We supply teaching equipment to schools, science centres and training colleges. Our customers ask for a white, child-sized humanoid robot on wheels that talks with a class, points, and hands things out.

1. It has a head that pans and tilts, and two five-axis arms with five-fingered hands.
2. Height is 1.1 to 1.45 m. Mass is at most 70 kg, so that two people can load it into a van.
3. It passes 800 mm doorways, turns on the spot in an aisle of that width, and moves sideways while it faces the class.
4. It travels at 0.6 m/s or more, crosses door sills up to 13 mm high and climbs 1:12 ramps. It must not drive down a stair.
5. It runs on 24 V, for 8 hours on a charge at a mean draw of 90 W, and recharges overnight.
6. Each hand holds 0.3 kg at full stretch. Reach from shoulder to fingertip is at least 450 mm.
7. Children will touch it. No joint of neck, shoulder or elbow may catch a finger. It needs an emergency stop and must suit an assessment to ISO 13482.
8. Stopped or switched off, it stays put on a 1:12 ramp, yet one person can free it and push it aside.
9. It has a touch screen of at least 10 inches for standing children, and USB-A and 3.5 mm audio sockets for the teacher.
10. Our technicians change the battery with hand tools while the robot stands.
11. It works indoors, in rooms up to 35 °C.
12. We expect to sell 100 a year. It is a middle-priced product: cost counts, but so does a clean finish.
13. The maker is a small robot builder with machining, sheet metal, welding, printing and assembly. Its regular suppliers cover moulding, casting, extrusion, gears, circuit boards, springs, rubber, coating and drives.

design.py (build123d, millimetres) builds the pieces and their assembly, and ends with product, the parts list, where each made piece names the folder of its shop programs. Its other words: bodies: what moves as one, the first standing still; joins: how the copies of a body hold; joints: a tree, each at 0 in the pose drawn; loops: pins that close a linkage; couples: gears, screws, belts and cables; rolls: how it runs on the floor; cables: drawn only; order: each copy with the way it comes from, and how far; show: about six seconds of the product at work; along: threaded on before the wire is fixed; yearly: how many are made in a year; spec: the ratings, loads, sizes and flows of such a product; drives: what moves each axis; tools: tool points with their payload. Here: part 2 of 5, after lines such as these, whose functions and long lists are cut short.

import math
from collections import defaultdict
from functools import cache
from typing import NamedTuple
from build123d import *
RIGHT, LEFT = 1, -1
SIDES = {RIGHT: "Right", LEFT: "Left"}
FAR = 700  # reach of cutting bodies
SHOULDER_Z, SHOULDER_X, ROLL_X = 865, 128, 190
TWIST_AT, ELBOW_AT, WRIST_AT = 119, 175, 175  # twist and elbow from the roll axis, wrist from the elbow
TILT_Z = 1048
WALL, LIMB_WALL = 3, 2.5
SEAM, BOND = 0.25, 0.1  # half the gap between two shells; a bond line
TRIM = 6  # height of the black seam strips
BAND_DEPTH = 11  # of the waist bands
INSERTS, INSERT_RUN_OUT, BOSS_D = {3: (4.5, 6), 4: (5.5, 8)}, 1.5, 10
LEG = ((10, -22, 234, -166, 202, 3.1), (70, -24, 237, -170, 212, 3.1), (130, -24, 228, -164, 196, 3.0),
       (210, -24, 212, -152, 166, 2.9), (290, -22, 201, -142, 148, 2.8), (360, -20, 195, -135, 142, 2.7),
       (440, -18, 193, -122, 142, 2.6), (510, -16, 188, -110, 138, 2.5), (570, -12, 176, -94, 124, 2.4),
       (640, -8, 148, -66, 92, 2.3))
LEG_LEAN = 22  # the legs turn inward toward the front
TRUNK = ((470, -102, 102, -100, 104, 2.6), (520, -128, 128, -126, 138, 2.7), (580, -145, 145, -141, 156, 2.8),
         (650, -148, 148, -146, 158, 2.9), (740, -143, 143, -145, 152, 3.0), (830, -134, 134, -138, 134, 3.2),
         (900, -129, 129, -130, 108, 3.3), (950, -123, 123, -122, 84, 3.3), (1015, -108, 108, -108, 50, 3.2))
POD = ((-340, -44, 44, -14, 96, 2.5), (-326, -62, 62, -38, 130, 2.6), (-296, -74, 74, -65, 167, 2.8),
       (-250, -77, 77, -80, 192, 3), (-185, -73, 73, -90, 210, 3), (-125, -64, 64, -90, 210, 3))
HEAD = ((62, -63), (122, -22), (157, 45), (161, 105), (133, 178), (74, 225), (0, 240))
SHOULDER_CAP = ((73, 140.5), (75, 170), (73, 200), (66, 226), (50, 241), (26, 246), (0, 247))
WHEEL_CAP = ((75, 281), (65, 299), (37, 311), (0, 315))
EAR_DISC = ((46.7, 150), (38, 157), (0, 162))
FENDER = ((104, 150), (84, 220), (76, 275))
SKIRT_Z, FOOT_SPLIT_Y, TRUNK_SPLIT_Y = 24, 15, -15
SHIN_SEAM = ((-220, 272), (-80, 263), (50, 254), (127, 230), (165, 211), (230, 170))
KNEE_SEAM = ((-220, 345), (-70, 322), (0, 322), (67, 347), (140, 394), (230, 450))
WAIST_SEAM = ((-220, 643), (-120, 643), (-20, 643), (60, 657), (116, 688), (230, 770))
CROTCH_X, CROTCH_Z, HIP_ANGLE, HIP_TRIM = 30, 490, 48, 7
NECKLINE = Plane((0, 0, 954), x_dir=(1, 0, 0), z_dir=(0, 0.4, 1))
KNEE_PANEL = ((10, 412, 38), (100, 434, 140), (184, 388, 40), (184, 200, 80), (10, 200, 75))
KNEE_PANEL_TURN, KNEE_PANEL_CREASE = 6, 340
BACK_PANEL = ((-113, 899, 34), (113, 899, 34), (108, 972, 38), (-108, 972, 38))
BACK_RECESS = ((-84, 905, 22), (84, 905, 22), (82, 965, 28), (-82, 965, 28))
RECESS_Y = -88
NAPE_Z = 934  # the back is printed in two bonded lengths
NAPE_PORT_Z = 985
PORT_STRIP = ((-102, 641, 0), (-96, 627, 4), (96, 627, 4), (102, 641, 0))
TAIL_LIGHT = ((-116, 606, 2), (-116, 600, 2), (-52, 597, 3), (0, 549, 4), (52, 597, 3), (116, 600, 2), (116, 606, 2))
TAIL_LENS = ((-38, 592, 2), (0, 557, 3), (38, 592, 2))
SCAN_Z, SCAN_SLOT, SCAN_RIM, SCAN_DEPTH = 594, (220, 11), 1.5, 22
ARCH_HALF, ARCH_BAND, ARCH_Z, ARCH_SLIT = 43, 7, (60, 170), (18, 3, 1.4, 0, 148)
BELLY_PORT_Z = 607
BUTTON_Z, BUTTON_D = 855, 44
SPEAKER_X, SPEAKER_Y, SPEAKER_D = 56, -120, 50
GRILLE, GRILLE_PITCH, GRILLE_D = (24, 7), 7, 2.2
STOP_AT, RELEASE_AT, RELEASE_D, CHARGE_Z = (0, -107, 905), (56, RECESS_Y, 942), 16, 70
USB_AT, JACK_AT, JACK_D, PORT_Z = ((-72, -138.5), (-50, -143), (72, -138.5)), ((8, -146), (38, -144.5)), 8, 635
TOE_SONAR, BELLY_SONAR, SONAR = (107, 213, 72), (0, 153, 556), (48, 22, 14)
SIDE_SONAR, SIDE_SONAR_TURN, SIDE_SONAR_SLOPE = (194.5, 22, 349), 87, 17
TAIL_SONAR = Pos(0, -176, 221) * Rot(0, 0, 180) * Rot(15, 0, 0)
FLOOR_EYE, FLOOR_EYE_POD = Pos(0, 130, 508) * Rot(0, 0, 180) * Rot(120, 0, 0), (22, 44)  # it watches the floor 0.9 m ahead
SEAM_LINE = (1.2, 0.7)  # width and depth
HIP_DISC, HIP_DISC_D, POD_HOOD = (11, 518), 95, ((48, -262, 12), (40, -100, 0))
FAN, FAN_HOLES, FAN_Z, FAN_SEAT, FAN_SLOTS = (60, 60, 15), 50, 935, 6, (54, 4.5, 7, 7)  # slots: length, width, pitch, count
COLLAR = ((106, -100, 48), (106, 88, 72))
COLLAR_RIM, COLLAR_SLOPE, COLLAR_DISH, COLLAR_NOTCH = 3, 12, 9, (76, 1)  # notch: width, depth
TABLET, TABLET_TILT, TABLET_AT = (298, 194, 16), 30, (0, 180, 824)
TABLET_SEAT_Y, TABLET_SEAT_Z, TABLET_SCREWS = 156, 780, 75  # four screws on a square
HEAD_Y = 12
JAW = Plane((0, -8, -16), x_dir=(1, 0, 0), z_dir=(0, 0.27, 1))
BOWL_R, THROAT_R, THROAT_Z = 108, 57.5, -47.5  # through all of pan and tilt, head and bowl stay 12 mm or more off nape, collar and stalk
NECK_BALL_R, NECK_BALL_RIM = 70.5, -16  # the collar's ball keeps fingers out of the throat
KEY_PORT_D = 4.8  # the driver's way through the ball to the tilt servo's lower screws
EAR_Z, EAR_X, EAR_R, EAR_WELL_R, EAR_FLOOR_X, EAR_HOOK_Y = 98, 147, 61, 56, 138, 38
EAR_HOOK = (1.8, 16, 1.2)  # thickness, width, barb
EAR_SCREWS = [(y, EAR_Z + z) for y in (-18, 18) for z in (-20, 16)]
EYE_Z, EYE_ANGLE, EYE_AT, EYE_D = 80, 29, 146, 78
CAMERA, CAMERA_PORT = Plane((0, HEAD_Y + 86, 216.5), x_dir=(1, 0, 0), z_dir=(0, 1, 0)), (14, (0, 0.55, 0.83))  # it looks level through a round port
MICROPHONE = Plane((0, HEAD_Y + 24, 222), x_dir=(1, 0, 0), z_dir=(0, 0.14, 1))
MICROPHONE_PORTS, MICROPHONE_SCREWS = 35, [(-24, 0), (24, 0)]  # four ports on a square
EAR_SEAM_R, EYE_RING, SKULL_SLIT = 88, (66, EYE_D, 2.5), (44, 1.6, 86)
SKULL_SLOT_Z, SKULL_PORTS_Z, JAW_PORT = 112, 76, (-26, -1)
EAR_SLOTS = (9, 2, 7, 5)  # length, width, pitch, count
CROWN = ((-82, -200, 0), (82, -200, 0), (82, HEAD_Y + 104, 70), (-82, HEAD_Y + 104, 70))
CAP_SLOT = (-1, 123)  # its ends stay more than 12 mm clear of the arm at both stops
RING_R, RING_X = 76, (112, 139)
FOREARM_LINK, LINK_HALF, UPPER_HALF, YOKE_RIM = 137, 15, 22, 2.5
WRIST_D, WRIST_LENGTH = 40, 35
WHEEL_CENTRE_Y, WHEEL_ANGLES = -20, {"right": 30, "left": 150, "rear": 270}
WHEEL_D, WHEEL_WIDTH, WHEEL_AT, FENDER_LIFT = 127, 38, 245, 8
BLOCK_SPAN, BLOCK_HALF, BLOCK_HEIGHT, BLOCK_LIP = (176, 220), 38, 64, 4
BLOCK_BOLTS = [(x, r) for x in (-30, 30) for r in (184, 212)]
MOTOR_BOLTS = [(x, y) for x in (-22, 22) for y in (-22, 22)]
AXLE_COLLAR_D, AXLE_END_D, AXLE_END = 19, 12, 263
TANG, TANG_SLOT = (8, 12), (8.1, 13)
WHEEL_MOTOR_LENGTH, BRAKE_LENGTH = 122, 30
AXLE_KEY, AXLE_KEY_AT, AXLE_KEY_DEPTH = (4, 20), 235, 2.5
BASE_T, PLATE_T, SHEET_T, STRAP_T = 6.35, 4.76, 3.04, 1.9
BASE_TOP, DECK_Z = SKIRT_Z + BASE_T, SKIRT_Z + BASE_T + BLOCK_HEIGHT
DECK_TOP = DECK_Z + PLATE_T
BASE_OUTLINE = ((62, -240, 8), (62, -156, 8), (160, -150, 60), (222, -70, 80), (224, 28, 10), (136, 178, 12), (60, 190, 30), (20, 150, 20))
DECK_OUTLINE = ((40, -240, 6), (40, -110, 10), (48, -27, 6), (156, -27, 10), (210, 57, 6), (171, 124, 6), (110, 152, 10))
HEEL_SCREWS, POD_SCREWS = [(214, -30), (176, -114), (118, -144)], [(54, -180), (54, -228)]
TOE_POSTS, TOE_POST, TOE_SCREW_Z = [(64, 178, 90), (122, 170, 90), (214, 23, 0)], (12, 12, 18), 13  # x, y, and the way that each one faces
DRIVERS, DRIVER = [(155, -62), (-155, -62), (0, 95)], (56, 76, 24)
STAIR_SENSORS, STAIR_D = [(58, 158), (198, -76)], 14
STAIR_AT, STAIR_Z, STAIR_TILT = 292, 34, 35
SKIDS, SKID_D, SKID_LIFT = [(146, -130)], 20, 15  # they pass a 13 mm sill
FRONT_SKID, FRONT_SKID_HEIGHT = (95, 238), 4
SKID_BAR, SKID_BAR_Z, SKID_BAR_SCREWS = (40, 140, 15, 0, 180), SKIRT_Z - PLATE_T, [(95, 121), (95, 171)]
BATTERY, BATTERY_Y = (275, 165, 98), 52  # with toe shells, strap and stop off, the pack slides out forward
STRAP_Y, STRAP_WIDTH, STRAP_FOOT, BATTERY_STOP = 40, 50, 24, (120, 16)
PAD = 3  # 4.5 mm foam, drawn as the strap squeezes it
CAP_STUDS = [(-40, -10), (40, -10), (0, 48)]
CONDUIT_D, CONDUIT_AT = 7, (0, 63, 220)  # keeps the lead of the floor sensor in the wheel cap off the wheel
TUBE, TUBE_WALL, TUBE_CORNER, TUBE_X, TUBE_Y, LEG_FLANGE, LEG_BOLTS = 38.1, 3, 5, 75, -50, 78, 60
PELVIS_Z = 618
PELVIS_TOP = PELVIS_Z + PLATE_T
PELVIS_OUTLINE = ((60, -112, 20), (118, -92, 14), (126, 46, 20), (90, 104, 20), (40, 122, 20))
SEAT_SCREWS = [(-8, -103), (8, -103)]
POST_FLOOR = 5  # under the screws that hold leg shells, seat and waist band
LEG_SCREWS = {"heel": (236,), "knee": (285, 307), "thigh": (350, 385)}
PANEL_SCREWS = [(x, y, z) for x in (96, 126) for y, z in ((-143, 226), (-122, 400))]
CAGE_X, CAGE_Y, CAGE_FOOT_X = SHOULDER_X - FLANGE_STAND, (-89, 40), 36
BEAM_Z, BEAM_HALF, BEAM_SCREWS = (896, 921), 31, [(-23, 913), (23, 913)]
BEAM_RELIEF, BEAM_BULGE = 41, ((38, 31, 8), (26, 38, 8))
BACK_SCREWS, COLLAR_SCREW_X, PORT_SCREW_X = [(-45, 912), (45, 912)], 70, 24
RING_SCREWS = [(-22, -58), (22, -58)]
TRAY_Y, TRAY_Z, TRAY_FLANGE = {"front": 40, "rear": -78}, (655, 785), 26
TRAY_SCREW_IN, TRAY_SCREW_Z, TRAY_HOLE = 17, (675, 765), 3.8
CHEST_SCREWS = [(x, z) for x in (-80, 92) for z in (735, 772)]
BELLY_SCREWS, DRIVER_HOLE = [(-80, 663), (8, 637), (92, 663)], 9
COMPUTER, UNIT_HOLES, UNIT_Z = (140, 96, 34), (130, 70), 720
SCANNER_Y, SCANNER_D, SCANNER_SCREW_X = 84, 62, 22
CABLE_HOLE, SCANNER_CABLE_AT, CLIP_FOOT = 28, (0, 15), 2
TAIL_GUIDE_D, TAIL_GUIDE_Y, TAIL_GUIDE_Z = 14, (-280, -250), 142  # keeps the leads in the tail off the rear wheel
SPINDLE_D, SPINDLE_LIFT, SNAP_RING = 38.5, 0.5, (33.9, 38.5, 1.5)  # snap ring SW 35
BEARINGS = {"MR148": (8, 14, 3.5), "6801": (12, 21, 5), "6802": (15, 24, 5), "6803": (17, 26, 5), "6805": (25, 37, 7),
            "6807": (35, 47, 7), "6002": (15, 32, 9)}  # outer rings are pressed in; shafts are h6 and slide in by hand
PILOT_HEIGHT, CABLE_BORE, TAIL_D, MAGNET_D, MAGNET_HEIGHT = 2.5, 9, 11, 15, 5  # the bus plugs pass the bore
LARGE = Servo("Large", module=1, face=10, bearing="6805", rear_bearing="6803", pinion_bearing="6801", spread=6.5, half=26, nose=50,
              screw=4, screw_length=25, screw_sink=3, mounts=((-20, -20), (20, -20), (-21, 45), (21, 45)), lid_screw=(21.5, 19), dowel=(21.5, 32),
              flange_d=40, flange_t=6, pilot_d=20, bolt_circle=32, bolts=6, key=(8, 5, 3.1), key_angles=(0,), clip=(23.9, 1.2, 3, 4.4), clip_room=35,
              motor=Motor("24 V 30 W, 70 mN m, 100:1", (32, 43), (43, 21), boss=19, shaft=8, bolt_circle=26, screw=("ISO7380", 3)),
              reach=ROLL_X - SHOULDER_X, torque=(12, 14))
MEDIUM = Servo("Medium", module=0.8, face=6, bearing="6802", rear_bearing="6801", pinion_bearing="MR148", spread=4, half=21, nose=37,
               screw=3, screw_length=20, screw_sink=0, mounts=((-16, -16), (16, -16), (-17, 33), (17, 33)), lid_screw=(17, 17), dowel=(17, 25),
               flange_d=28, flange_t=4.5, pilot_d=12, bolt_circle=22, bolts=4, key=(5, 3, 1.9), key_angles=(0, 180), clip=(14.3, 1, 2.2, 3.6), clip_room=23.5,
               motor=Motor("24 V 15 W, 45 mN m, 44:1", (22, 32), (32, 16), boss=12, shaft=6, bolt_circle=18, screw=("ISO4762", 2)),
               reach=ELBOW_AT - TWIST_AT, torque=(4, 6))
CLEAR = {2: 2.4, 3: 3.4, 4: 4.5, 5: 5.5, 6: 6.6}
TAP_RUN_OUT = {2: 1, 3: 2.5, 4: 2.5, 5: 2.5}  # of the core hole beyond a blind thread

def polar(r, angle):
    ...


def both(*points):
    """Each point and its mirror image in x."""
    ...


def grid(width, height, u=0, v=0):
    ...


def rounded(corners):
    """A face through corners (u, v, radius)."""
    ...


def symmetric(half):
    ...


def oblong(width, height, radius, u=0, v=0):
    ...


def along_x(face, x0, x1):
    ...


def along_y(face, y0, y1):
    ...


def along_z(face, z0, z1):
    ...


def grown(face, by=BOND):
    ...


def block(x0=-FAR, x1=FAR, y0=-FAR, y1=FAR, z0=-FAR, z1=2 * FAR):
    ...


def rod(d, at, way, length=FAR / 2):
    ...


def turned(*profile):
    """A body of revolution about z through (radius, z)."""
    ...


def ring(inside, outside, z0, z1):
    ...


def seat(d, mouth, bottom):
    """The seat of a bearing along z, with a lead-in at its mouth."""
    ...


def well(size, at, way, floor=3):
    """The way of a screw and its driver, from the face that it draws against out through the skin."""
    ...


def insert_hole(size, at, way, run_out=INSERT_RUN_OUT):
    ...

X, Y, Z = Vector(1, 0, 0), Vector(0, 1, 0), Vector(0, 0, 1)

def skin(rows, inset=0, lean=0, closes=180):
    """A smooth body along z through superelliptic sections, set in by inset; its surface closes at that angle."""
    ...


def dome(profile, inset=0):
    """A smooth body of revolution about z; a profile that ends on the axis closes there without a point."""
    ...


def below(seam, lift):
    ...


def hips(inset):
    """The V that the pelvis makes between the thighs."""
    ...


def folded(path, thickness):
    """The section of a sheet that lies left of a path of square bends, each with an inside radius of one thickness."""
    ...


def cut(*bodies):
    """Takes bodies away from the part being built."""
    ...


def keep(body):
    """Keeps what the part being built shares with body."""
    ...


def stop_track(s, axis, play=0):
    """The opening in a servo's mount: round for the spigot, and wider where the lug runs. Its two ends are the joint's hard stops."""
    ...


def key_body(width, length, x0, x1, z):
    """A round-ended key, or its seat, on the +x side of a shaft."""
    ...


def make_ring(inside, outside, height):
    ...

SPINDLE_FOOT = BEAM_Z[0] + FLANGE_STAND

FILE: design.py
def make_snap_ring():
    with BuildPart() as snap:
        add(make_ring(*SNAP_RING))
        cut(block(0, FAR, -1.5, 1.5))
    return snap.part


HEAD_FRAME = ((EAR_FLOOR_X, EAR_Z - 32), (EAR_FLOOR_X, FOREARM_LINK + SHEET_T), (-EAR_FLOOR_X, FOREARM_LINK + SHEET_T), (-EAR_FLOOR_X, EAR_Z - 32))


def make_head_frame():
    with BuildPart() as frame:
        add(along_y(folded(HEAD_FRAME, SHEET_T), -28, 28))
        cut(rod(8, (0, 0, 0), Z), *(rod(CLEAR[3], (x, y, 0), Z) for x, y in MEDIUM.flange_holes))
        cut(*(rod(30, (x, y, 0), Z) for x, y in both((85, 0))))
        cut(rod(8, (-FAR / 2, 0, EAR_Z), X, FAR), *(rod(3, (-FAR / 2, y, z), X, FAR) for y, z in EAR_SCREWS))
    return frame.part


def make_wrist_servo():
    back = FOREARM_LINK - WRIST_AT
    with BuildPart() as case:
        add(ring(CABLE_BORE, WRIST_D, back, back + WRIST_LENGTH))
        cut(rod(MEDIUM.flange_d + 0.1, (0, 0, -14.1), Z), *(rod(3, (x, y, back), Z, 7) for x, y in MEDIUM.flange_holes))
    return case.part


WRIST_SCREWS = [(0, side * MEDIUM.bolt_circle / 2) for side in SIDES]  # the driver passes between the two middle fingers


def make_wrist_flange():
    with BuildPart() as flange:
        add([ring(CABLE_BORE, MEDIUM.flange_d, -14, 0), ring(CABLE_BORE, MEDIUM.pilot_d, 0, PILOT_HEIGHT)])
        cut(*(rod(3, (x, y, 0), -Z, 7) for x, y in WRIST_SCREWS))
    return flange.part


# ---------------------------------------------------------------- base and skeleton

def wheel_frame(angle):
    """z out along an axle from the middle of the base, y up."""
    return Plane((0, WHEEL_CENTRE_Y, WHEEL_D / 2), x_dir=polar(1, angle + 90), z_dir=polar(1, angle)).location


def spot(frame, *point):
    return (frame * Pos(*point)).position


BLOCK_HOLES = [tuple(spot(wheel_frame(a), x, 0, r))[:2] for a in WHEEL_ANGLES.values() for x, r in BLOCK_BOLTS]
LEG_HOLES = both(*grid(LEG_BOLTS, LEG_BOLTS, TUBE_X, TUBE_Y))
DRIVER_HOLES = [(0, 5 - DRIVER[1] / 2), (0, DRIVER[1] / 2 - 5)]
STRAP_HOLES = both(*((BATTERY[0] / 2 + STRAP_FOOT - 7, STRAP_Y + y) for y in (-14, 14)))
STOP_HOLES = both((BATTERY_STOP[0] / 2 - 12, BATTERY_Y + (BATTERY[1] + BATTERY_STOP[1]) / 2 + 0.5))
STAIR_LOOK = Pos(0, STAIR_Z - WHEEL_D / 2, STAIR_AT) * Rot(-90 - STAIR_TILT, 0, 0)
AXLE_SEAT = (BLOCK_SPAN[1] - BLOCK_LIP - 2 * BEARINGS["6002"][2], BLOCK_SPAN[1] - BLOCK_LIP)
AXLE_START = BLOCK_SPAN[0] + 3


def plate(outline, z, thickness, holes):
    """A flat piece; holes maps each diameter to its places."""
    with BuildPart() as part:
        with BuildSketch(Plane.XY.offset(z)):
            add(outline)
            for d, places in holes.items():
                with Locations(*places):
                    Circle(d / 2, mode=Mode.SUBTRACT)
        extrude(amount=thickness)
    return part.part


def make_base_plate():
    return plate(symmetric(BASE_OUTLINE), SKIRT_Z, BASE_T, {
        6: BLOCK_HOLES + both(*SKIDS), 5: both(*SKID_BAR_SCREWS), CLEAR[6]: LEG_HOLES, STAIR_D + 2 * BOND: both(*STAIR_SENSORS),
        CLEAR[4]: both(*(post[:2] for post in TOE_POSTS), *HEEL_SCREWS, *POD_SCREWS),
        4: [(x + u, y + v) for x, y in DRIVERS for u, v in DRIVER_HOLES]})


def make_skid_bar():
    """Carries a front skid ahead of the toes."""
    return plate(oblong(*SKID_BAR), SKID_BAR_Z, PLATE_T, {CLEAR[5]: [(0, y) for _, y in SKID_BAR_SCREWS], 6: [(0, FRONT_SKID[1])]})


def make_battery_deck():
    return plate(symmetric(DECK_OUTLINE), DECK_Z, PLATE_T, {
        CLEAR[6]: BLOCK_HOLES, 4: STRAP_HOLES + STOP_HOLES, 12: [(0, DRIVERS[-1][1] + y) for _, y in DRIVER_HOLES]})


def make_battery_stop():
    """Keeps the pack against the leg tubes."""
    return plate(oblong(*BATTERY_STOP, 5, 0, STOP_HOLES[0][1]), DECK_TOP, PLATE_T, {5: STOP_HOLES})


def make_pelvis_plate():
    return plate(symmetric(PELVIS_OUTLINE), PELVIS_Z, PLATE_T, {
        CLEAR[6]: LEG_HOLES, CABLE_HOLE: [*both((TUBE_X, TUBE_Y)), SCANNER_CABLE_AT], 4: SEAT_SCREWS,
        CLEAR[4]: both((SCANNER_SCREW_X, SCANNER_Y))})


def make_leg_flange():
    return plate(oblong(LEG_FLANGE, LEG_FLANGE, 9), 0, BASE_T, {6: grid(LEG_BOLTS, LEG_BOLTS), CABLE_HOLE: [(0, 0)]})


TUBE_SPAN, TUBE_PORT_Z, TUBE_PORT_D = (BASE_TOP + BASE_T, PELVIS_Z - BASE_T), 180, 22


def make_leg_tube():
    with BuildPart() as tube:
        with BuildSketch(Plane.XY.offset(TUBE_SPAN[0])):
            RectangleRounded(TUBE, TUBE, TUBE_CORNER)
            RectangleRounded(TUBE - 2 * TUBE_WALL, TUBE - 2 * TUBE_WALL, TUBE_CORNER - TUBE_WALL, mode=Mode.SUBTRACT)
        extrude(amount=TUBE_SPAN[1] - TUBE_SPAN[0])
        cut(rod(TUBE_PORT_D, (-TUBE, 0, TUBE_PORT_Z), X), *(rod(3, (0, 0, z), -Y) for heights in LEG_SCREWS.values() for z in heights))
    return tube.part


STRAP_PATH = [(-BATTERY[0] / 2 - STRAP_FOOT, DECK_TOP), (-BATTERY[0] / 2 - 0.5, DECK_TOP), (-BATTERY[0] / 2 - 0.5, DECK_TOP + BATTERY[2] + PAD)]
STRAP_PATH += [(-x, z) for x, z in reversed(STRAP_PATH)]


def make_battery_strap():
    with BuildPart() as strap:
        add(along_y(folded(STRAP_PATH, STRAP_T), STRAP_Y - STRAP_WIDTH / 2, STRAP_Y + STRAP_WIDTH / 2))
        cut(*(rod(5, (x, y, 0), Z) for x, y in STRAP_HOLES))
    return strap.part


def cage_path(side):
    return [(side * CAGE_FOOT_X, PELVIS_TOP), (side * (CAGE_X + PLATE_T), PELVIS_TOP), (side * (CAGE_X + PLATE_T), BEAM_Z[1])][::side]


TRAY_SCREWS = [(y, z) for y in (TRAY_Y["front"] - TRAY_SCREW_IN, TRAY_Y["rear"] + TRAY_SCREW_IN) for z in TRAY_SCREW_Z]


@cache
def make_cage_side():
    rear, front = CAGE_Y
    outline = rounded(((rear, PELVIS_Z, 0), (front, PELVIS_Z, 0), (front, 800, 20), (BEAM_HALF, 830, 20), (BEAM_HALF, BEAM_Z[1], 6),
                       (-BEAM_HALF, BEAM_Z[1], 6), (-BEAM_HALF, 810, 20), (TRAY_Y["rear"], 778, 10), (TRAY_Y["rear"], 662, 10),
                       (rear + 18, 652, 5), (rear + 18, 639, 4), (rear, 636, 3)))
    with BuildPart() as side:
        add(along_y(folded(cage_path(RIGHT), PLATE_T), rear, front))
        keep(along_x(outline, 0, FAR))
        cut(rod(CABLE_HOLE, (TUBE_X, TUBE_Y, PELVIS_Z), Z), *(rod(7, (x, y, PELVIS_Z), Z) for x, y in LEG_HOLES))
        cut(along_x(Pos(0, SHOULDER_Z) * Rot(0, 0, 180) * stop_track(LARGE, "pitch", 0.2), 0, FAR), *(rod(4, (0, y, SHOULDER_Z - v), X) for y, v in LARGE.mounts))
        cut(*(rod(CLEAR[5], (0, y, z), X) for y, z in BEAM_SCREWS), *(rod(TRAY_HOLE, (0, y, z), X) for y, z in TRAY_SCREWS))
        cut(*(rod(4, (0, y, SHOULDER_Z + z), X) for y, z in RING_SCREWS))
    return side.part


TRAY_PATH = ((CAGE_X, -TRAY_FLANGE), (CAGE_X, 0), (-CAGE_X, 0), (-CAGE_X, -TRAY_FLANGE))


def make_board_tray():
    low, high = TRAY_Z
    with BuildPart() as tray:
        add(along_z(folded(TRAY_PATH, SHEET_T), PORT_Z - 8, high))
        keep(along_y(symmetric(((32, PORT_Z - 8, 4), (32, low, 4), (FAR, low, 0), (FAR, high, 0))), -FAR, FAR))
        cut(*(rod(3, (x, 1, z), -Y, 6) for x, z in grid(*UNIT_HOLES, 0, UNIT_Z) + both((PORT_SCREW_X, PORT_Z))))
        cut(*(rod(CLEAR[4], (x, 1, z), -Y, 6) for x, z in CHEST_SCREWS + BELLY_SCREWS), along_y(oblong(90, 44, 10, 0, UNIT_Z), -5, 1))
        cut(*(rod(DRIVER_HOLE, (-x, 1, z), -Y, 6) for x, z in CHEST_SCREWS + BELLY_SCREWS))
        cut(*(rod(3, (-FAR / 2, -TRAY_SCREW_IN, z), X, FAR) for z in TRAY_SCREW_Z))
    return tray.part


def tapped(size, at, way, depth):
    """A blind tapped hole and its deeper core."""
    return rod(size, at, way, depth) + rod({2: 1.6, 3: 2.5, 4: 3.3, 5: 4.2}[size], at, way, depth + TAP_RUN_OUT[size])


def make_shoulder_beam():
    low, high = BEAM_Z
    _, outside, width = BEARINGS["6807"]
    with BuildPart() as beam:
        extrude(Pos(0, 0, low) * symmetric(((CAGE_X, -BEAM_HALF, 0), (CAGE_X, BEAM_HALF, 0), *BEAM_BULGE)), high - low)
        cut(seat(outside, high, high - 2 * width), rod(BEAM_RELIEF, (0, 0, SPINDLE_FOOT), Z), along_z(stop_track(MEDIUM, "pan"), low, SPINDLE_FOOT))
        cut(*(tapped(3, (x, y, low), Z, 7) for x, y in MEDIUM.mounts), *(tapped(4, (x, 0, high), -Z, 10) for x, in both((COLLAR_SCREW_X,))))
        cut(*(tapped(5, (side * CAGE_X, y, z), X * -side, 12) for side in SIDES for y, z in BEAM_SCREWS))
        cut(*(tapped(4, (x, -BEAM_HALF, z), Y, 10) for x, z in BACK_SCREWS))
    return beam.part


def make_wheel_block():
    inner, outer = BLOCK_SPAN
    outside = BEARINGS["6002"][1]
    with BuildPart() as part:
        extrude(Pos(0, 0, inner) * symmetric(((BLOCK_HALF, BASE_TOP - WHEEL_D / 2, 2), (BLOCK_HALF, DECK_Z - WHEEL_D / 2, 2))), outer - inner)
        cut(seat(outside, inner, AXLE_SEAT[1]), rod(outside - 5, (0, 0, inner), Z))
        cut(*(rod(CLEAR[6], (x, -WHEEL_D, r), Y) for x, r in BLOCK_BOLTS), *(tapped(5, (x, y, inner), Z, 12) for x, y in MOTOR_BOLTS))
    return part.part


def axle_profile():
    collar, journal, end, step = AXLE_COLLAR_D / 2, BEARINGS["6002"][0] / 2, AXLE_END_D / 2 - 0.01, AXLE_SEAT[1] - 0.5
    return [(collar - 0.5, AXLE_START), (collar, AXLE_START + 0.5), (collar, AXLE_SEAT[0]), (journal, AXLE_SEAT[0]), (journal, step - 0.5),
            (journal - 0.5, step), (end, step), (end, AXLE_END - 0.5), (end - 0.5, AXLE_END)]


def make_axle_key():
    bed = AXLE_END_D / 2 - AXLE_KEY_DEPTH
    with BuildPart() as key:
        add(key_body(*AXLE_KEY, bed, bed + AXLE_KEY[0], AXLE_KEY_AT))
    return key.part


def make_axle():
    with BuildPart() as axle:
        add(turned((0, AXLE_START), *axle_profile(), (0, AXLE_END)))
        cut(make_axle_key(), tapped(5, (0, 0, AXLE_END), -Z, 12), block(y0=-TANG_SLOT[0] / 2, y1=TANG_SLOT[0] / 2, z1=AXLE_START + TANG_SLOT[1]))
    return axle.part


def make_wheel_motor():
    face = BLOCK_SPAN[0]
    with BuildPart() as motor:
        extrude(Pos(0, 0, face - 6) * oblong(56, 56, 5), 6)
        add([rod(52, (0, 0, face), -Z, WHEEL_MOTOR_LENGTH + BRAKE_LENGTH), rod(BEARINGS["6002"][1] - 0.04, (0, 0, face), Z, 2)])
        cut(rod(12.06, (0, 0, face - 20), Z), *(rod(CLEAR[5], (x, y, face - 6), Z) for x, y in MOTOR_BOLTS))
        cut(*(ring(51, 53, face - joint - 1, face - joint) for joint in (55, WHEEL_MOTOR_LENGTH)))
    return motor.part


def make_wheel_motor_shaft():
    with BuildPart() as shaft:
        add(rod(12, (0, 0, AXLE_START + TANG[1]), -Z, TANG[1] + 22.9))
        cut(block(y0=TANG[0] / 2, z0=AXLE_START - 0.5), block(y1=-TANG[0] / 2, z0=AXLE_START - 0.5))
    return shaft.part


def make_omni_wheel():
    """Two staggered rows of eight barrel rollers on a keyed hub."""
    rim, pitch = WHEEL_D / 2, WHEEL_D / 2 - 9.3
    with BuildPart() as roller:
        with BuildSketch():
            with BuildLine():
                ThreePointArc((7.5, -15), (rim - pitch, 0), (7.5, 15))
                Polyline((7.5, 15), (0, 15), (0, -15), (7.5, -15))
            make_face()
        revolve(axis=Axis.Y)
    with BuildPart() as wheel:
        add([rod(AXLE_COLLAR_D, (0, 0, AXLE_SEAT[1]), Z, 20), rod(44, (0, 0, WHEEL_AT - WHEEL_WIDTH / 2), Z, WHEEL_WIDTH)])
        for row, z in enumerate((WHEEL_AT - WHEEL_WIDTH / 4, WHEEL_AT + WHEEL_WIDTH / 4)):
            add(rod(2 * pitch + 6, (0, 0, z - 3), Z, 6))
            with Locations((0, 0, z)), PolarLocations(pitch, 8, 22.5 * row):
                add(roller.part)
        cut(rod(AXLE_END_D, (0, 0, 0), Z), block(0, AXLE_END_D / 2 + 1.8, -AXLE_KEY[0] / 2, AXLE_KEY[0] / 2))
    return wheel.part


# ---------------------------------------------------------------- leg shells

def leg(inset=0):
    return skin(LEG, inset, LEG_LEAN)


FENDER_FRAME = wheel_frame(WHEEL_ANGLES["right"]) * Pos(0, FENDER_LIFT)
TUBE_BACK = TUBE_Y - TUBE / 2


@cache
def foot_wall():
    with BuildPart() as foot:
        add([leg(), FENDER_FRAME * dome(FENDER)])
        cut(leg(WALL))
        cut(FENDER_FRAME * (dome(FENDER, WALL) & block(z1=FENDER[-1][1] - WALL)))
        keep(block(x0=SEAM, z0=SKIRT_Z + 0.5))  # clear of the skid bars
        keep(below(SHIN_SEAM, -TRIM / 2))
    return foot.part


def add_floor_lugs(body, places, ways):
    """Lugs that reach from the wall over the base plate, for screws from below."""
    for (x, y), way in zip(places, ways):
        add(Pos(x, y) * Rot(0, 0, way) * along_z(oblong(70, 12, 5, 29), BASE_TOP, BASE_TOP + 13) & body)
    cut(*(insert_hole(4, (x, y, BASE_TOP), Z) for x, y in places))


def add_tube_posts(heights):
    """Hollow posts to the leg tube; the knee panel hides their mouths."""
    add([rod(13, (TUBE_X, TUBE_BACK, z), -Y) & leg(WALL / 2) for z in heights])
    cut(*(well(3, (TUBE_X, TUBE_BACK, z), -Y, POST_FLOOR) for z in heights))


def add_panel_bosses(places):
    add([rod(14, (x, y + 11, z), -Y) & leg(WALL / 2) for x, y, z in places])
    cut(*(rod(9.6, at, -Y) for at in places), *(insert_hole(3, at, Y) for at in places))


def sonar_body(play=0):
    """It looks toward +y."""
    width, height, depth = SONAR
    return along_y(oblong(width + 2 * play, height + 2 * play, 10.5), -depth, 100 * play)


def side_sonar(side):
    x, y, z = SIDE_SONAR
    return Pos(side * x, y, z) * Rot(0, 0, -side * SIDE_SONAR_TURN) * Rot(0, side * SIDE_SONAR_SLOPE, 0)


def toe_posts(side):
    """The face of each post that a toe shell is screwed to from outside; z points out, y up."""
    ways = [Vector(side * u, v) for u, v in (polar(1, way) for *_, way in TOE_POSTS)]
    return [Plane(Vector(side * x, y, BASE_TOP + TOE_SCREW_Z) + way * TOE_POST[0] / 2, x_dir=Z.cross(way), z_dir=way).location
            for (x, y, _), way in zip(TOE_POSTS, ways)]


def add_stair_bridge(frame, body):
    """A bar from wall to wall that holds a floor sensor beyond a wheel."""
    add(frame * STAIR_LOOK * along_z(oblong(200, STAIR_D + 6, 0), -BASE_T, 0) & body)
    cut(frame * STAIR_LOOK * rod(STAIR_D + 2 * BOND, (0, 0, 0), -Z, BASE_T))


def seam_line(face):
    return (grown(face, SEAM_LINE[0]) - face).face()


@cache
def make_toe_shell():
    with BuildPart() as toe:
        add(foot_wall() & block(y0=FOOT_SPLIT_Y + SEAM))
        add([post * rod(13, (0, 0, 0), Z, 60) & leg(WALL / 2) for post in toe_posts(RIGHT)])
        cut(*(post * well(4, (0, 0, 0), Z, POST_FLOOR) for post in toe_posts(RIGHT)))
        add(FENDER_FRAME * rod(CONDUIT_D + 3, CONDUIT_AT, Z, FENDER[-1][1] - CONDUIT_AT[2] - 1))
        cut(FENDER_FRAME * rod(CONDUIT_D, CONDUIT_AT, Z))
        cut(Pos(TOE_SONAR) * sonar_body(BOND), *(FENDER_FRAME * rod(CLEAR[3], (x, y, WHEEL_AT + 20), Z) for x, y in CAP_STUDS))
    return toe.part


@cache
def make_heel_shell():
    notch = rounded(((-10, 0, 0), (95, 0, 0), (95, 76, 6), (56, 80, 4), (56, 125, 10), (-10, 125, 0)))
    with BuildPart() as heel:
        add(foot_wall() & block(y1=FOOT_SPLIT_Y - SEAM))
        cut(along_y(notch, -FAR, -40))
        add_floor_lugs(leg(WALL / 2), HEEL_SCREWS, (0, -45, -90))
        add_tube_posts(LEG_SCREWS["heel"])
        add_panel_bosses(PANEL_SCREWS[0::2])
    return heel.part


@cache
def make_knee_shell():
    with BuildPart() as knee:
        add(leg() & block(x0=SEAM) & below(KNEE_SEAM, -TRIM / 2))
        cut(below(SHIN_SEAM, TRIM / 2))
        cut(leg(WALL))
        add_tube_posts(LEG_SCREWS["knee"])
    return knee.part


def tube_gate():
    """The way by which the leg tube passes through the top of a thigh."""
    return along_z(oblong(2 * TUBE_X + TUBE + 8, TUBE + 34, 4, 0, TUBE_Y + 14), CROTCH_Z - 30, PELVIS_Z)


@cache
def make_thigh_shell():
    with BuildPart() as thigh:
        add((leg() & block(x0=SEAM)) - hips(-HIP_TRIM))
        cut(below(KNEE_SEAM, TRIM / 2))
        cut(leg(WALL) - (hips(-HIP_TRIM - WALL) - tube_gate()))
        add_tube_posts(LEG_SCREWS["thigh"])
        add_panel_bosses(PANEL_SCREWS[1::2])
        cut(side_sonar(RIGHT) * sonar_body(BOND))
        cut(Plane((0, *HIP_DISC), z_dir=X) * ring(HIP_DISC_D, HIP_DISC_D + 2 * SEAM_LINE[0], 150, 200) - leg(SEAM_LINE[1]))
    return thigh.part


@cache
def make_shin_trim():
    """The black strip behind the shin seam. It is bonded into the knee shell, so that toe and heel come off past it."""
    with BuildPart() as trim:
        add((leg(WALL + BOND) & block(x0=SEAM) & below(SHIN_SEAM, TRIM / 2 + 6)) - below(SHIN_SEAM, -TRIM / 2 - 2))
        cut(leg(WALL + 3.5))
        cut(block(z0=150) & below(SHIN_SEAM, 0) - leg(WALL + 0.7))
    return trim.part


@cache
def make_knee_trim():
    """The black strip of the knee seam; its lip locates the thigh shell."""
    with BuildPart() as trim:
        add((leg(0.6) & block(x0=SEAM) & below(KNEE_SEAM, TRIM / 2 + 4)) - below(KNEE_SEAM, BOND - TRIM / 2))
        cut(leg(WALL + 3))
        cut(block(z0=150, z1=460) - below(KNEE_SEAM, TRIM / 2 - 0.3) - leg(WALL + 0.5))
    return trim.part


@cache
def make_hip_trim():
    with BuildPart() as trim:
        add((skin(TRUNK) & block(x0=CROTCH_X + 4) & hips(-HIP_TRIM)) - hips(-0.4))
        cut(tube_gate(), along_z(oblong(200, 150, 30, 0, 20), 0, FAR))
    return trim.part


@cache
def make_knee_panel():
    outline = Rot(0, 0, KNEE_PANEL_TURN) * along_y(rounded(KNEE_PANEL), -FAR, -40)
    with BuildPart() as panel:
        add((leg(-2.8) & outline) - leg(-0.4))
        cut(block(z0=KNEE_PANEL_CREASE, z1=KNEE_PANEL_CREASE + 2) - leg(-2))
        add([rod(9, at, -Y) & leg(-2) for at in PANEL_SCREWS])
        cut(*(well(3, at, -Y, 4) for at in PANEL_SCREWS))
    return panel.part


def skirt():
    """What lies above the skirt line, seen from a fender."""
    return block(y0=SKIRT_Z - WHEEL_D / 2 - FENDER_LIFT)


def make_wheel_ring():
    (r, z), top = FENDER[-1], WHEEL_CAP[0][1]
    with BuildPart() as band:
        add(turned((r - 9, z), (r, z), (r - 0.6, top), (r - 5.4, top), (r - 6, top + 2), (r - 9, top + 2)))
        keep(skirt())
    return band.part


def make_wheel_cap():
    wall = FENDER[-1][1]
    with BuildPart() as cap:
        add(dome(WHEEL_CAP) - dome(WHEEL_CAP, WALL))
        add([rod(BOSS_D, (x, y, wall), Z, 12) + (rod(BOSS_D, (x, y, wall + 10), Z) & dome(WHEEL_CAP, WALL / 2)) for x, y in CAP_STUDS])
        cut(*(insert_hole(3, (x, y, wall), Z) for x, y in CAP_STUDS))
        add_stair_bridge(Pos(0, -FENDER_LIFT), dome(WHEEL_CAP, WALL / 2))
        keep(skirt())
    return cap.part


def pod(inset=0):
    return Plane((0, 0, 0), x_dir=-X, z_dir=Y) * skin(POD, inset, closes=270)


def arch(play=0):
    low, high = ARCH_Z
    outer, inner = ARCH_HALF + play, ARCH_HALF - ARCH_BAND - play
    band = symmetric(((outer, low - play, 0), (outer, high + play, outer - 2))) - symmetric(((inner, 0, 0), (inner, high - ARCH_BAND - play, inner - 2)))
    return along_y(band.face(), -FAR, -260)


def charge_socket_body(play=0):
    return along_y(oblong(38 + 2 * play, 44 + 2 * play, 5, 0, CHARGE_Z), POD[0][0] - 2, POD[0][0] + 20)

def make_tail_pod():
    width, height, depth = SONAR
    with BuildPart() as brow:
        add(along_y(oblong(width + 8, height + 8, 14.5), -46, 0))
        fillet(brow.faces().sort_by(Axis.Y)[-1].edges(), 2.5)
    with BuildPart() as shell:
        add(pod() & block(z0=SKIRT_Z))
        cut(along_z(seam_line(symmetric(POD_HOOD)), 130, 230) - pod(SEAM_LINE[1]))
        add(TAIL_SONAR * brow.part)
        cut(pod(WALL))
        cut(leg(-0.6))
        cut(leg(-0.6).mirror(Plane.YZ))
        cut(arch(BOND), along_y(oblong(*ARCH_SLIT), -FAR, -290), charge_socket_body(BOND), block(-56, 56, y0=POD[-1][0] - 10, z1=125))
        cut(TAIL_SONAR * (sonar_body(BOND) + block(-6, 6, -depth - 14, 1 - depth, -height, 6)))
        add_floor_lugs(pod(WALL / 2), both(*POD_SCREWS), (180, 0, 180, 0))
        add(block(-WALL / 2, WALL / 2, *TAIL_GUIDE_Y, TAIL_GUIDE_Z + TAIL_GUIDE_D / 2 + 1) & pod(WALL / 2))
        add(Plane((0, 0, TAIL_GUIDE_Z), z_dir=Y) * ring(TAIL_GUIDE_D, TAIL_GUIDE_D + 4, *TAIL_GUIDE_Y))
        add_stair_bridge(wheel_frame(WHEEL_ANGLES["rear"]), pod(WALL / 2) & block(z0=SKIRT_Z))
    return shell.part


def make_tail_arch():
    with BuildPart() as trim:
        add((pod() & arch()) - pod(WALL))
    return trim.part


# ---------------------------------------------------------------- pelvis and trunk shells

FRONT, REAR = 1, -1


def trunk_skin(end, inset=0):
    return skin(TRUNK, inset, closes=180 + 90 * end)


def trunk_half(end):
    return block(y0=TRUNK_SPLIT_Y + SEAM, z0=400) if end == FRONT else block(y1=TRUNK_SPLIT_Y - SEAM, z0=400)


@cache
def trunk(end, inset=0):
    with BuildPart() as body:
        add(trunk_skin(end, inset) & hips(inset))
        split(bisect_by=NECKLINE.offset(-inset), keep=Keep.BOTTOM)
        fillet(body.faces().filter_by(GeomType.PLANE).sort_by(Axis.Z)[-1].edges(), 10 - inset)
    return body.part


def trunk_wall(end, region, body=trunk_skin, wall=WALL):
    return (body(end) & (region & trunk_half(end))) - body(end, wall)


def rear_window(outline, play=0):
    face = rounded(outline)
    return along_y(grown(face, play) if play else face, -FAR, -45)


def scan_slot(play=0):
    return along_y(oblong(SCAN_SLOT[0] + 2 * play, SCAN_SLOT[1] + 2 * play, 4 + play, 0, SCAN_Z), 70, FAR)


def add_tray_posts(places):
    """Posts of a front shell to the front tray, for screws from behind; screw and driver pass through wider holes in the rear tray."""
    add([rod(14, (x, TRAY_Y["front"], z), Y) & trunk_skin(FRONT, WALL / 2) for x, z in places])
    cut(*(insert_hole(4, (x, TRAY_Y["front"], z), Y) for x, z in places))


def make_belly_shell():
    width, height = FLOOR_EYE_POD
    with BuildPart() as belly:
        add(trunk_wall(FRONT, below(WAIST_SEAM, -TRIM / 2), trunk))
        add_tray_posts(BELLY_SCREWS)
        add(FLOOR_EYE * along_z(oblong(width, height, width / 2 - 0.5, 0, (height - width) / 2), -WALL - 1, BASE_T))
        cut(scan_slot(BOND), Pos(BELLY_SONAR) * sonar_body(BOND), rod(3, (0, 130, BELLY_PORT_Z), Y))
        cut(FLOOR_EYE * (rod(STAIR_D + 2 * BOND, (0, 0, 0), Z, BASE_T) + rod(STAIR_D + 4.4, (0, 0, 0), -Z, 10)))
    return belly.part


def make_seat_shell():
    with BuildPart() as shell:
        add(trunk_wall(REAR, below(WAIST_SEAM, -TRIM / 2), trunk))
        add(along_z(oblong(34, 90, 5, 0, SEAT_SCREWS[0][1] - 38), PELVIS_TOP, PELVIS_TOP + POST_FLOOR) & trunk_skin(REAR, WALL / 2))
        cut(*(rod(CLEAR[4], (x, y, PELVIS_TOP), Z, POST_FLOOR) for x, y in SEAT_SCREWS))
        cut(tube_gate(), rear_window(TAIL_LIGHT, BOND), rear_window(PORT_STRIP, 0.2))
    return shell.part


def make_scan_window():
    """A black rim round the open slot that the scanner's beam passes."""
    with BuildPart() as window:
        add((trunk_skin(FRONT) & scan_slot()) - trunk_skin(FRONT, SCAN_DEPTH))
        cut(scan_slot(-SCAN_RIM))
    return window.part


def make_tail_light():
    with BuildPart() as light:
        add(trunk_wall(REAR, rear_window(TAIL_LIGHT)))
        cut(rear_window(TAIL_LENS, BOND))
    return light.part


def make_tail_lens():
    with BuildPart() as lens:
        add(trunk_wall(REAR, rear_window(TAIL_LENS)))
    return lens.part


def waist_strip():
    return below(WAIST_SEAM, TRIM / 2 - BOND) - below(WAIST_SEAM, 0.6 - TRIM / 2)


def usb_body(x, y, play=0):
    return along_y(oblong(15 + 2 * play, 7.5 + 2 * play, 1, x, PORT_Z), y - 200 * play, y + 18)


def make_front_waist_band():
    with BuildPart() as band:
        add(trunk_wall(FRONT, waist_strip(), wall=BAND_DEPTH))
    return band.part


def make_rear_waist_band():
    posts = [(x, TRAY_Y["rear"], z) for x, z in both((PORT_SCREW_X, PORT_Z))]
    with BuildPart() as band:
        add(trunk_wall(REAR, waist_strip() + rear_window(PORT_STRIP), wall=BAND_DEPTH))
        add([rod(9.4, at, -Y) & trunk_skin(REAR, WALL / 2) for at in posts])
        cut(*(well(3, at, -Y, POST_FLOOR) for at in posts), *(usb_body(x, y, BOND) for x, y in USB_AT),
            *(rod(JACK_D + 2 * BOND, (x, y + 18, PORT_Z), -Y) for x, y in JACK_AT))
    return band.part


def collar_outline(play=0):
    return symmetric([(x + play, y + math.copysign(1, y) * play, r + play) for x, y, r in COLLAR])


@cache
def upper_trunk(end):
    """The chest or the back, open for shoulders and neck."""
    with BuildPart() as shell:
        add(trunk_wall(end, block(z0=600) - below(WAIST_SEAM, TRIM / 2), trunk))
        cut(*(rod(2 * RING_R + 1, (side * 90, 0, SHOULDER_Z), X * side) for side in SIDES), NECKLINE * along_z(collar_outline(0.4), -8, 8))
    return shell.part


def make_chest_shell():
    with BuildPart() as chest:
        add(upper_trunk(FRONT))
        cut(block(y1=-1, z0=SHOULDER_Z - RING_R - 0.6, z1=SHOULDER_Z + RING_R + 0.6))  # it draws off forward over the shoulder rings
        add_tray_posts(CHEST_SCREWS)
        add(along_y(oblong(TABLET_SCREWS + 22, TABLET_SCREWS + 22, 11, 0, TABLET_SEAT_Z), 100, TABLET_SEAT_Y) - trunk_skin(FRONT, WALL / 2))
        cut(along_y(oblong(TABLET_SCREWS + 14, TABLET_SCREWS + 14, 7, 0, TABLET_SEAT_Z), 100, TABLET_SEAT_Y - 4))
        cut(rod(16, (0, 100, TABLET_SEAT_Z), Y), *(rod(CLEAR[4], (x, 100, z), Y) for x, z in grid(TABLET_SCREWS, TABLET_SCREWS, 0, TABLET_SEAT_Z)))
    return chest.part


BUTTON_SEAT_Y = -133
FAN_BAY = Plane((0, RECESS_Y + WALL + FAN_SEAT, FAN_Z), x_dir=-X, z_dir=Y).location


def make_back_shell():
    speakers = both((SPEAKER_X, SPEAKER_Y, BUTTON_Z))
    grille = [at.position for at in GridLocations(GRILLE_PITCH, GRILLE_PITCH, *GRILLE) if at.position.length > BUTTON_D / 2 + 5]
    with BuildPart() as back:
        add(upper_trunk(REAR) & block(z1=NAPE_Z))
        cut(*(rod(GRILLE_D, (at.X, -100, BUTTON_Z + at.Y), -Y, 50) for at in grille))
        add([Plane(at, z_dir=-Y) * ring(SPEAKER_D - 4, SPEAKER_D + 2, 0, 40) & trunk_skin(REAR, WALL / 2) for at in speakers])
        add(rod(BUTTON_D + 6, (0, BUTTON_SEAT_Y + WALL, BUTTON_Z), -Y) & trunk_skin(REAR, WALL / 2))
        cut(rod(BUTTON_D + 0.6, (0, BUTTON_SEAT_Y, BUTTON_Z), -Y), rod(22.3, (0, -100, BUTTON_Z), -Y), rear_window(BACK_PANEL, BOND))
    return back.part


def make_nape():
    with BuildPart() as nape:
        add(upper_trunk(REAR) & block(z0=NAPE_Z))
        cut(rear_window(BACK_PANEL, BOND), rod(3, (0, -100, NAPE_PORT_Z), -Y))
    return nape.part


def make_back_panel():
    """The fan behind the recess draws air in by the legs and the scanner's slot, and up past the computers."""
    recess, (length, width, pitch, count) = rounded(BACK_RECESS), FAN_SLOTS
    posts = [(x, -BEAM_HALF, z) for x, z in BACK_SCREWS]
    with BuildPart() as panel:
        add(trunk_skin(REAR) & rear_window(BACK_PANEL))
        cut(trunk_skin(REAR, WALL) - along_y(grown(recess, WALL), -FAR, RECESS_Y + WALL))
        add([rod(13, at, -Y, -RECESS_Y - BEAM_HALF - 1) for at in posts])
        add(FAN_BAY * (along_z(oblong(*FAN[:2], 4), -FAN_SEAT - 1, 0) - rod(FAN[0] - 3, (0, 0, 0), -Z)))
        cut(along_y(recess, -FAR, RECESS_Y), rod(16.2, Vector(STOP_AT) + Z, -Z, 10), rod(RELEASE_D + 0.2, RELEASE_AT, Y, WALL), *(well(4, at, -Y) for at in posts))
        cut(*(FAN_BAY * insert_hole(3, at, -Z) for at in grid(FAN_HOLES, FAN_HOLES)))
        cut(*(FAN_BAY * at * along_z(oblong(length - abs(at.position.Y), width, 2), -FAN_SEAT - WALL, -FAN_SEAT)
              for at in GridLocations(0, pitch, 1, count).local_locations))
    return panel.part


def collar_dish(top):
    rims = ((top, -COLLAR_RIM), (top - COLLAR_DISH, -COLLAR_RIM - COLLAR_SLOPE))
    return Solid.make_loft([(NECKLINE.offset(z) * collar_outline(play)).outer_wire() for z, play in rims], ruled=True)


def make_collar():
    posts, (width, depth) = both((COLLAR_SCREW_X, 0, BEAM_Z[1])), COLLAR_NOTCH
    with BuildPart() as collar:
        extrude(NECKLINE.offset(-WALL) * collar_outline(), WALL + 1)
        fillet(collar.faces().sort_by(Axis((0, 0, 0), NECKLINE.z_dir))[-1].edges(), 0.9)
        add([collar_dish(-WALL), rod(50, (0, 0, BEAM_Z[1]), Z).split(NECKLINE, Keep.BOTTOM)])
        add([rod(13, at, Z).split(NECKLINE, Keep.BOTTOM) for at in posts])
        cut(collar_dish(1), NECKLINE * block(-width / 2, width / 2, y0=0, z0=1 - depth))
        add(rod(45, (0, 0, BEAM_Z[1]), Z, TILT_Z - MEDIUM.reach - BEAM_Z[1]))
        add(Pos(0, 0, TILT_Z) * (Solid.make_sphere(NECK_BALL_R) & block(z1=NECK_BALL_RIM)))
        cut(Pos(0, 0, TILT_Z) * Solid.make_sphere(NECK_BALL_R - LIMB_WALL))
        cut(rod(SPINDLE_D + 2.5, (0, 0, BEAM_Z[0]), Z), *(well(4, at, Z) for at in posts))
        cut(*(TILT_SERVO * rod(KEY_PORT_D, at, -Z) for at in MEDIUM.mounts[2:]))
    return collar.part


def make_shoulder_ring():
    """Built about z, which points out of the trunk; y is up."""
    (inner, outer), web = RING_X, CAGE_X + PLATE_T
    with BuildPart() as part:
        add(turned((RING_R - WALL, inner), (RING_R, inner), (RING_R, outer - 2), (RING_R - 2, outer), (RING_R - 6, outer), (RING_R - 6, outer - WALL),
                   (RING_R - WALL, outer - WALL), (RING_R - WALL, web + WALL), (55, web + WALL), (55, web), (RING_R - WALL, web)))
        cut(block(-56, 56, y1=0, z1=web), *(rod(CLEAR[4], (x, y, web), Z, WALL) for x, y in RING_SCREWS))
        cut(*(rod(12, (y, z - SHOULDER_Z, web), Z, WALL) for y, z in BEAM_SCREWS))
    return part.part


TABLET_FRAME = Pos(TABLET_AT) * Rot(TABLET_TILT, 0, 0) * Plane((0, 0, 0), x_dir=-X, z_dir=Y).location


def tablet_outline(inset):
    """A rectangle with bowed sides."""
    w, h = TABLET[0] / 2 - inset, TABLET[1] / 2 - inset
    corner = 16 - inset
    return rounded(((0, -h - 1, 1500), (w - 3, 4 - h, corner), (w + 1, 0, 900), (w - 3, h - 4, corner),
                    (0, h + 1, 1500), (3 - w, h - 4, corner), (-w - 1, 0, 900), (3 - w, 4 - h, corner)))


def make_tablet_housing():
    depth = TABLET[2]
    behind = TABLET_FRAME * block(z1=1 - depth)
    with BuildPart() as tray:
        extrude(tablet_outline(0), -depth)
        fillet(tray.faces().sort_by(Axis.Z)[0].edges(), 6)
        cut(along_z(tablet_outline(3), -7, 0), along_z(tablet_outline(9), LIMB_WALL - depth, 0))
    with BuildPart() as housing:
        add(TABLET_FRAME * tray.part)
        add(along_y(oblong(TABLET_SCREWS + 14, TABLET_SCREWS + 14, 7, 0, TABLET_SEAT_Z), TABLET_SEAT_Y, 190) & behind)
        cut(along_y(oblong(TABLET_SCREWS - 10, TABLET_SCREWS - 20, 8, 0, TABLET_SEAT_Z + 8), TABLET_SEAT_Y, 186))
        cut(*(insert_hole(4, (x, TABLET_SEAT_Y, z), Y) for x, z in grid(TABLET_SCREWS, TABLET_SCREWS, 0, TABLET_SEAT_Z)))
    return housing.part


def make_tablet():
    with BuildPart() as tablet:
        extrude(tablet_outline(3.3), -7)
        cut(along_z(oblong(257, 150, 1, 0, -2), -0.4, 0), rod(8, (0, TABLET[1] / 2 - 13, -1), Z))
    return tablet.part


# ---------------------------------------------------------------- head shells

def head(inset=0):
    return Pos(0, HEAD_Y) * dome(HEAD, inset)


def ear_frame(side):
    return Plane((0, 0, EAR_Z), x_dir=Y * side, z_dir=X * side).location


def eye_frame(side):
    way = Vector(polar(1, 90 - side * EYE_ANGLE))
    return Plane(Vector(0, HEAD_Y, EYE_Z) + way * EYE_AT, x_dir=Z.cross(way), z_dir=way).location


@cache
def head_wall():
    """The whole head, with its ear wells and the lines round crown and ears."""
    boss = turned((0, EAR_X - 24), (EAR_R + 25, EAR_X - 24), (EAR_R, EAR_X + 1), (0, EAR_X + 1))
    with BuildPart() as shell:
        add((head().split(JAW) + [ear_frame(side) * boss for side in SIDES]) & block(-EAR_X, EAR_X))
        room = head(WALL).split(JAW.offset(WALL)) - [ear_frame(side) * rod(2 * EAR_R + 30, Z * EAR_FLOOR_X, Z) for side in SIDES]
        cut(room + JAW * rod(2 * (BOWL_R + BOND), -Z, Z, WALL + 2))
        for side in SIDES:
            cut(ear_frame(side) * rod(2 * EAR_WELL_R, Z * (EAR_FLOOR_X + WALL), Z))
            cut(*(ear_frame(side) * along_z(oblong(5, EAR_HOOK[1] + 1, 0, x - math.copysign(2.5, x)), 130, 150) for x, in both((EAR_HOOK_Y + 0.1,))))
        cut(rod(8, (-FAR / 2, 0, EAR_Z), X, FAR), *(rod(CLEAR[3], (-FAR / 2, y, z), X, FAR) for y, z in EAR_SCREWS))
        cut(along_z(seam_line(rounded(CROWN)), 60, 260) - head(SEAM_LINE[1]))
        cut(*(ear_frame(side) * ring(2 * EAR_SEAM_R, 2 * (EAR_SEAM_R + SEAM_LINE[0]), 100, EAR_X) - head(SEAM_LINE[1]) for side in SIDES))
    return shell.part


EYE_SCREWS = [(0, -47), (0, 47)]


def make_face_shell():
    r, (port, way), ports = EYE_D / 2, CAMERA_PORT, grid(MICROPHONE_PORTS, MICROPHONE_PORTS)
    with BuildPart() as face:
        add(head_wall() & block(y0=SEAM))
        for side in SIDES:
            eye = eye_frame(side)
            add(eye * rod(EYE_D + 28, Z * -9, Z, 40) & head(WALL / 2))
            cut(eye * turned((0, -12), (r - 3, -12), (r - 3, -2), (r + BOND, -2), (r + BOND, 1), (r + 20, 13), (0, 30)))
            cut(*(eye * insert_hole(3, (x, y, -9), Z) for x, y in EYE_SCREWS))
        add(CAMERA * rod(20, Z * -26, Z, 17) & head(WALL / 2))
        cut(CAMERA * rod(8 + 2 * BOND, Z * -26, Z, 24))
        cut(rod(port, CAMERA.origin - Vector(way) * 5, way, 20))
        add([MICROPHONE * rod(BOSS_D, (x, y, z), Z, 30) & head(WALL / 2) for places, z in ((ports, 8), (MICROPHONE_SCREWS, 2)) for x, y in places])
        cut(*(MICROPHONE * rod(2, (x, y, 8), Z, 30) for x, y in ports), *(MICROPHONE * insert_hole(3, (x, y, 2), Z) for x, y in MICROPHONE_SCREWS))
    return face.part


def make_skull_shell():
    with BuildPart() as skull:
        add(head_wall() & block(y1=-SEAM))
        cut(along_y(oblong(8, 36, 3.9, 0, SKULL_SLOT_Z), -FAR, -100), *(rod(2.2, (x, -100, SKULL_PORTS_Z), -Y) for x in (-12, -4, 4, 12)))
        cut(rod(3, (-FAR / 2, *JAW_PORT), X, FAR))
        cut(along_y(oblong(*SKULL_SLIT[:2], 0.7, 0, SKULL_SLIT[2]), -FAR, -100))
    return skull.part


def make_neck_bowl(end):
    """A shallow cone from the jaw to the throat, which runs round the collar's ball at a constant gap."""
    rims = Edge.make_circle(THROAT_R, Plane.XY.offset(THROAT_Z)), Edge.make_circle(BOWL_R, JAW)
    with BuildPart() as bowl:
        add(Solid.extrude(Face.make_surface_from_curves(*rims), JAW.z_dir * WALL))
        keep(block(y0=SEAM) if end == FRONT else block(y1=-SEAM))
    return bowl.part


def make_ear_ring():
    r, z = EAR_DISC[0]
    with BuildPart() as band:
        add(turned((r - 4, EAR_X - 2), (EAR_WELL_R - 0.3, EAR_X - 2), (EAR_WELL_R - 0.3, EAR_X), (EAR_R, EAR_X), (EAR_R, EAR_X + 1.2),
                   (r + 1.3, z + 3), (r + 0.3, z + 3), (r + 0.3, z), (r - 4, z)))
    return band.part


def make_ear_disc():
    """Two hooks with a long lead-in and a 45 degree back, so that the disc can be prised off the screws under it."""
    y, catch, (thick, wide, barb) = EAR_HOOK_Y, EAR_FLOOR_X, EAR_HOOK
    hook = rounded([(u, v, 0) for u, v in ((y - thick, 156), (y, 156), (y, catch), (y + barb, catch - barb), (y + barb, catch - barb - 0.6),
                                           (y - 0.6, catch - 5.5), (y - thick, catch - 5.5))])
    with BuildPart() as disc:
        add(dome(EAR_DISC) - dome(EAR_DISC, LIMB_WALL))
        with PolarLocations(0, 2):
            add(along_y(hook, -wide / 2, wide / 2))
        with GridLocations(0, EAR_SLOTS[2], 1, EAR_SLOTS[3]):
            add(along_z(oblong(*EAR_SLOTS[:2], 0.9), EAR_X, FAR), mode=Mode.SUBTRACT)
    return disc.part


def make_eye_lens():
    with BuildPart() as lens:
        Cylinder(EYE_D / 2, 3, align=(Align.CENTER, Align.CENTER, Align.MIN))
    return lens.part


# ---------------------------------------------------------------- arm shells

def add_clamp_posts(body, places, way, screwed):
    """Posts of a half shell to its link. One half takes the screws' heads, the other their inserts."""
    add([rod(9, at, way, 100) & body for at in places])
    cut(*(well(3, at, way) if screwed else insert_hole(3, at, way, run_out=0.5) for at in places))


def shoulder_cap(inset=0):
    return Rot(0, 90, 0) * dome(SHOULDER_CAP, inset)


def arm_sweep(r):
    """What a round arm sweeps between the ends of the cap's slot, about the roll axis."""
    low, high = CAP_SLOT
    with BuildPart() as swept:
        with BuildSketch(Plane.XZ):
            add(rounded([(0, 0, 0), *((*polar(300, angle - 90), 0) for angle in (low, (low + high) / 2, high))]))
            offset(amount=r)
        extrude(amount=r + 0.5, both=True)
        fillet(swept.edges().filter_by(Plane.XZ).filter_by(Axis.Y, reverse=True), r - 0.5)
    return swept.part
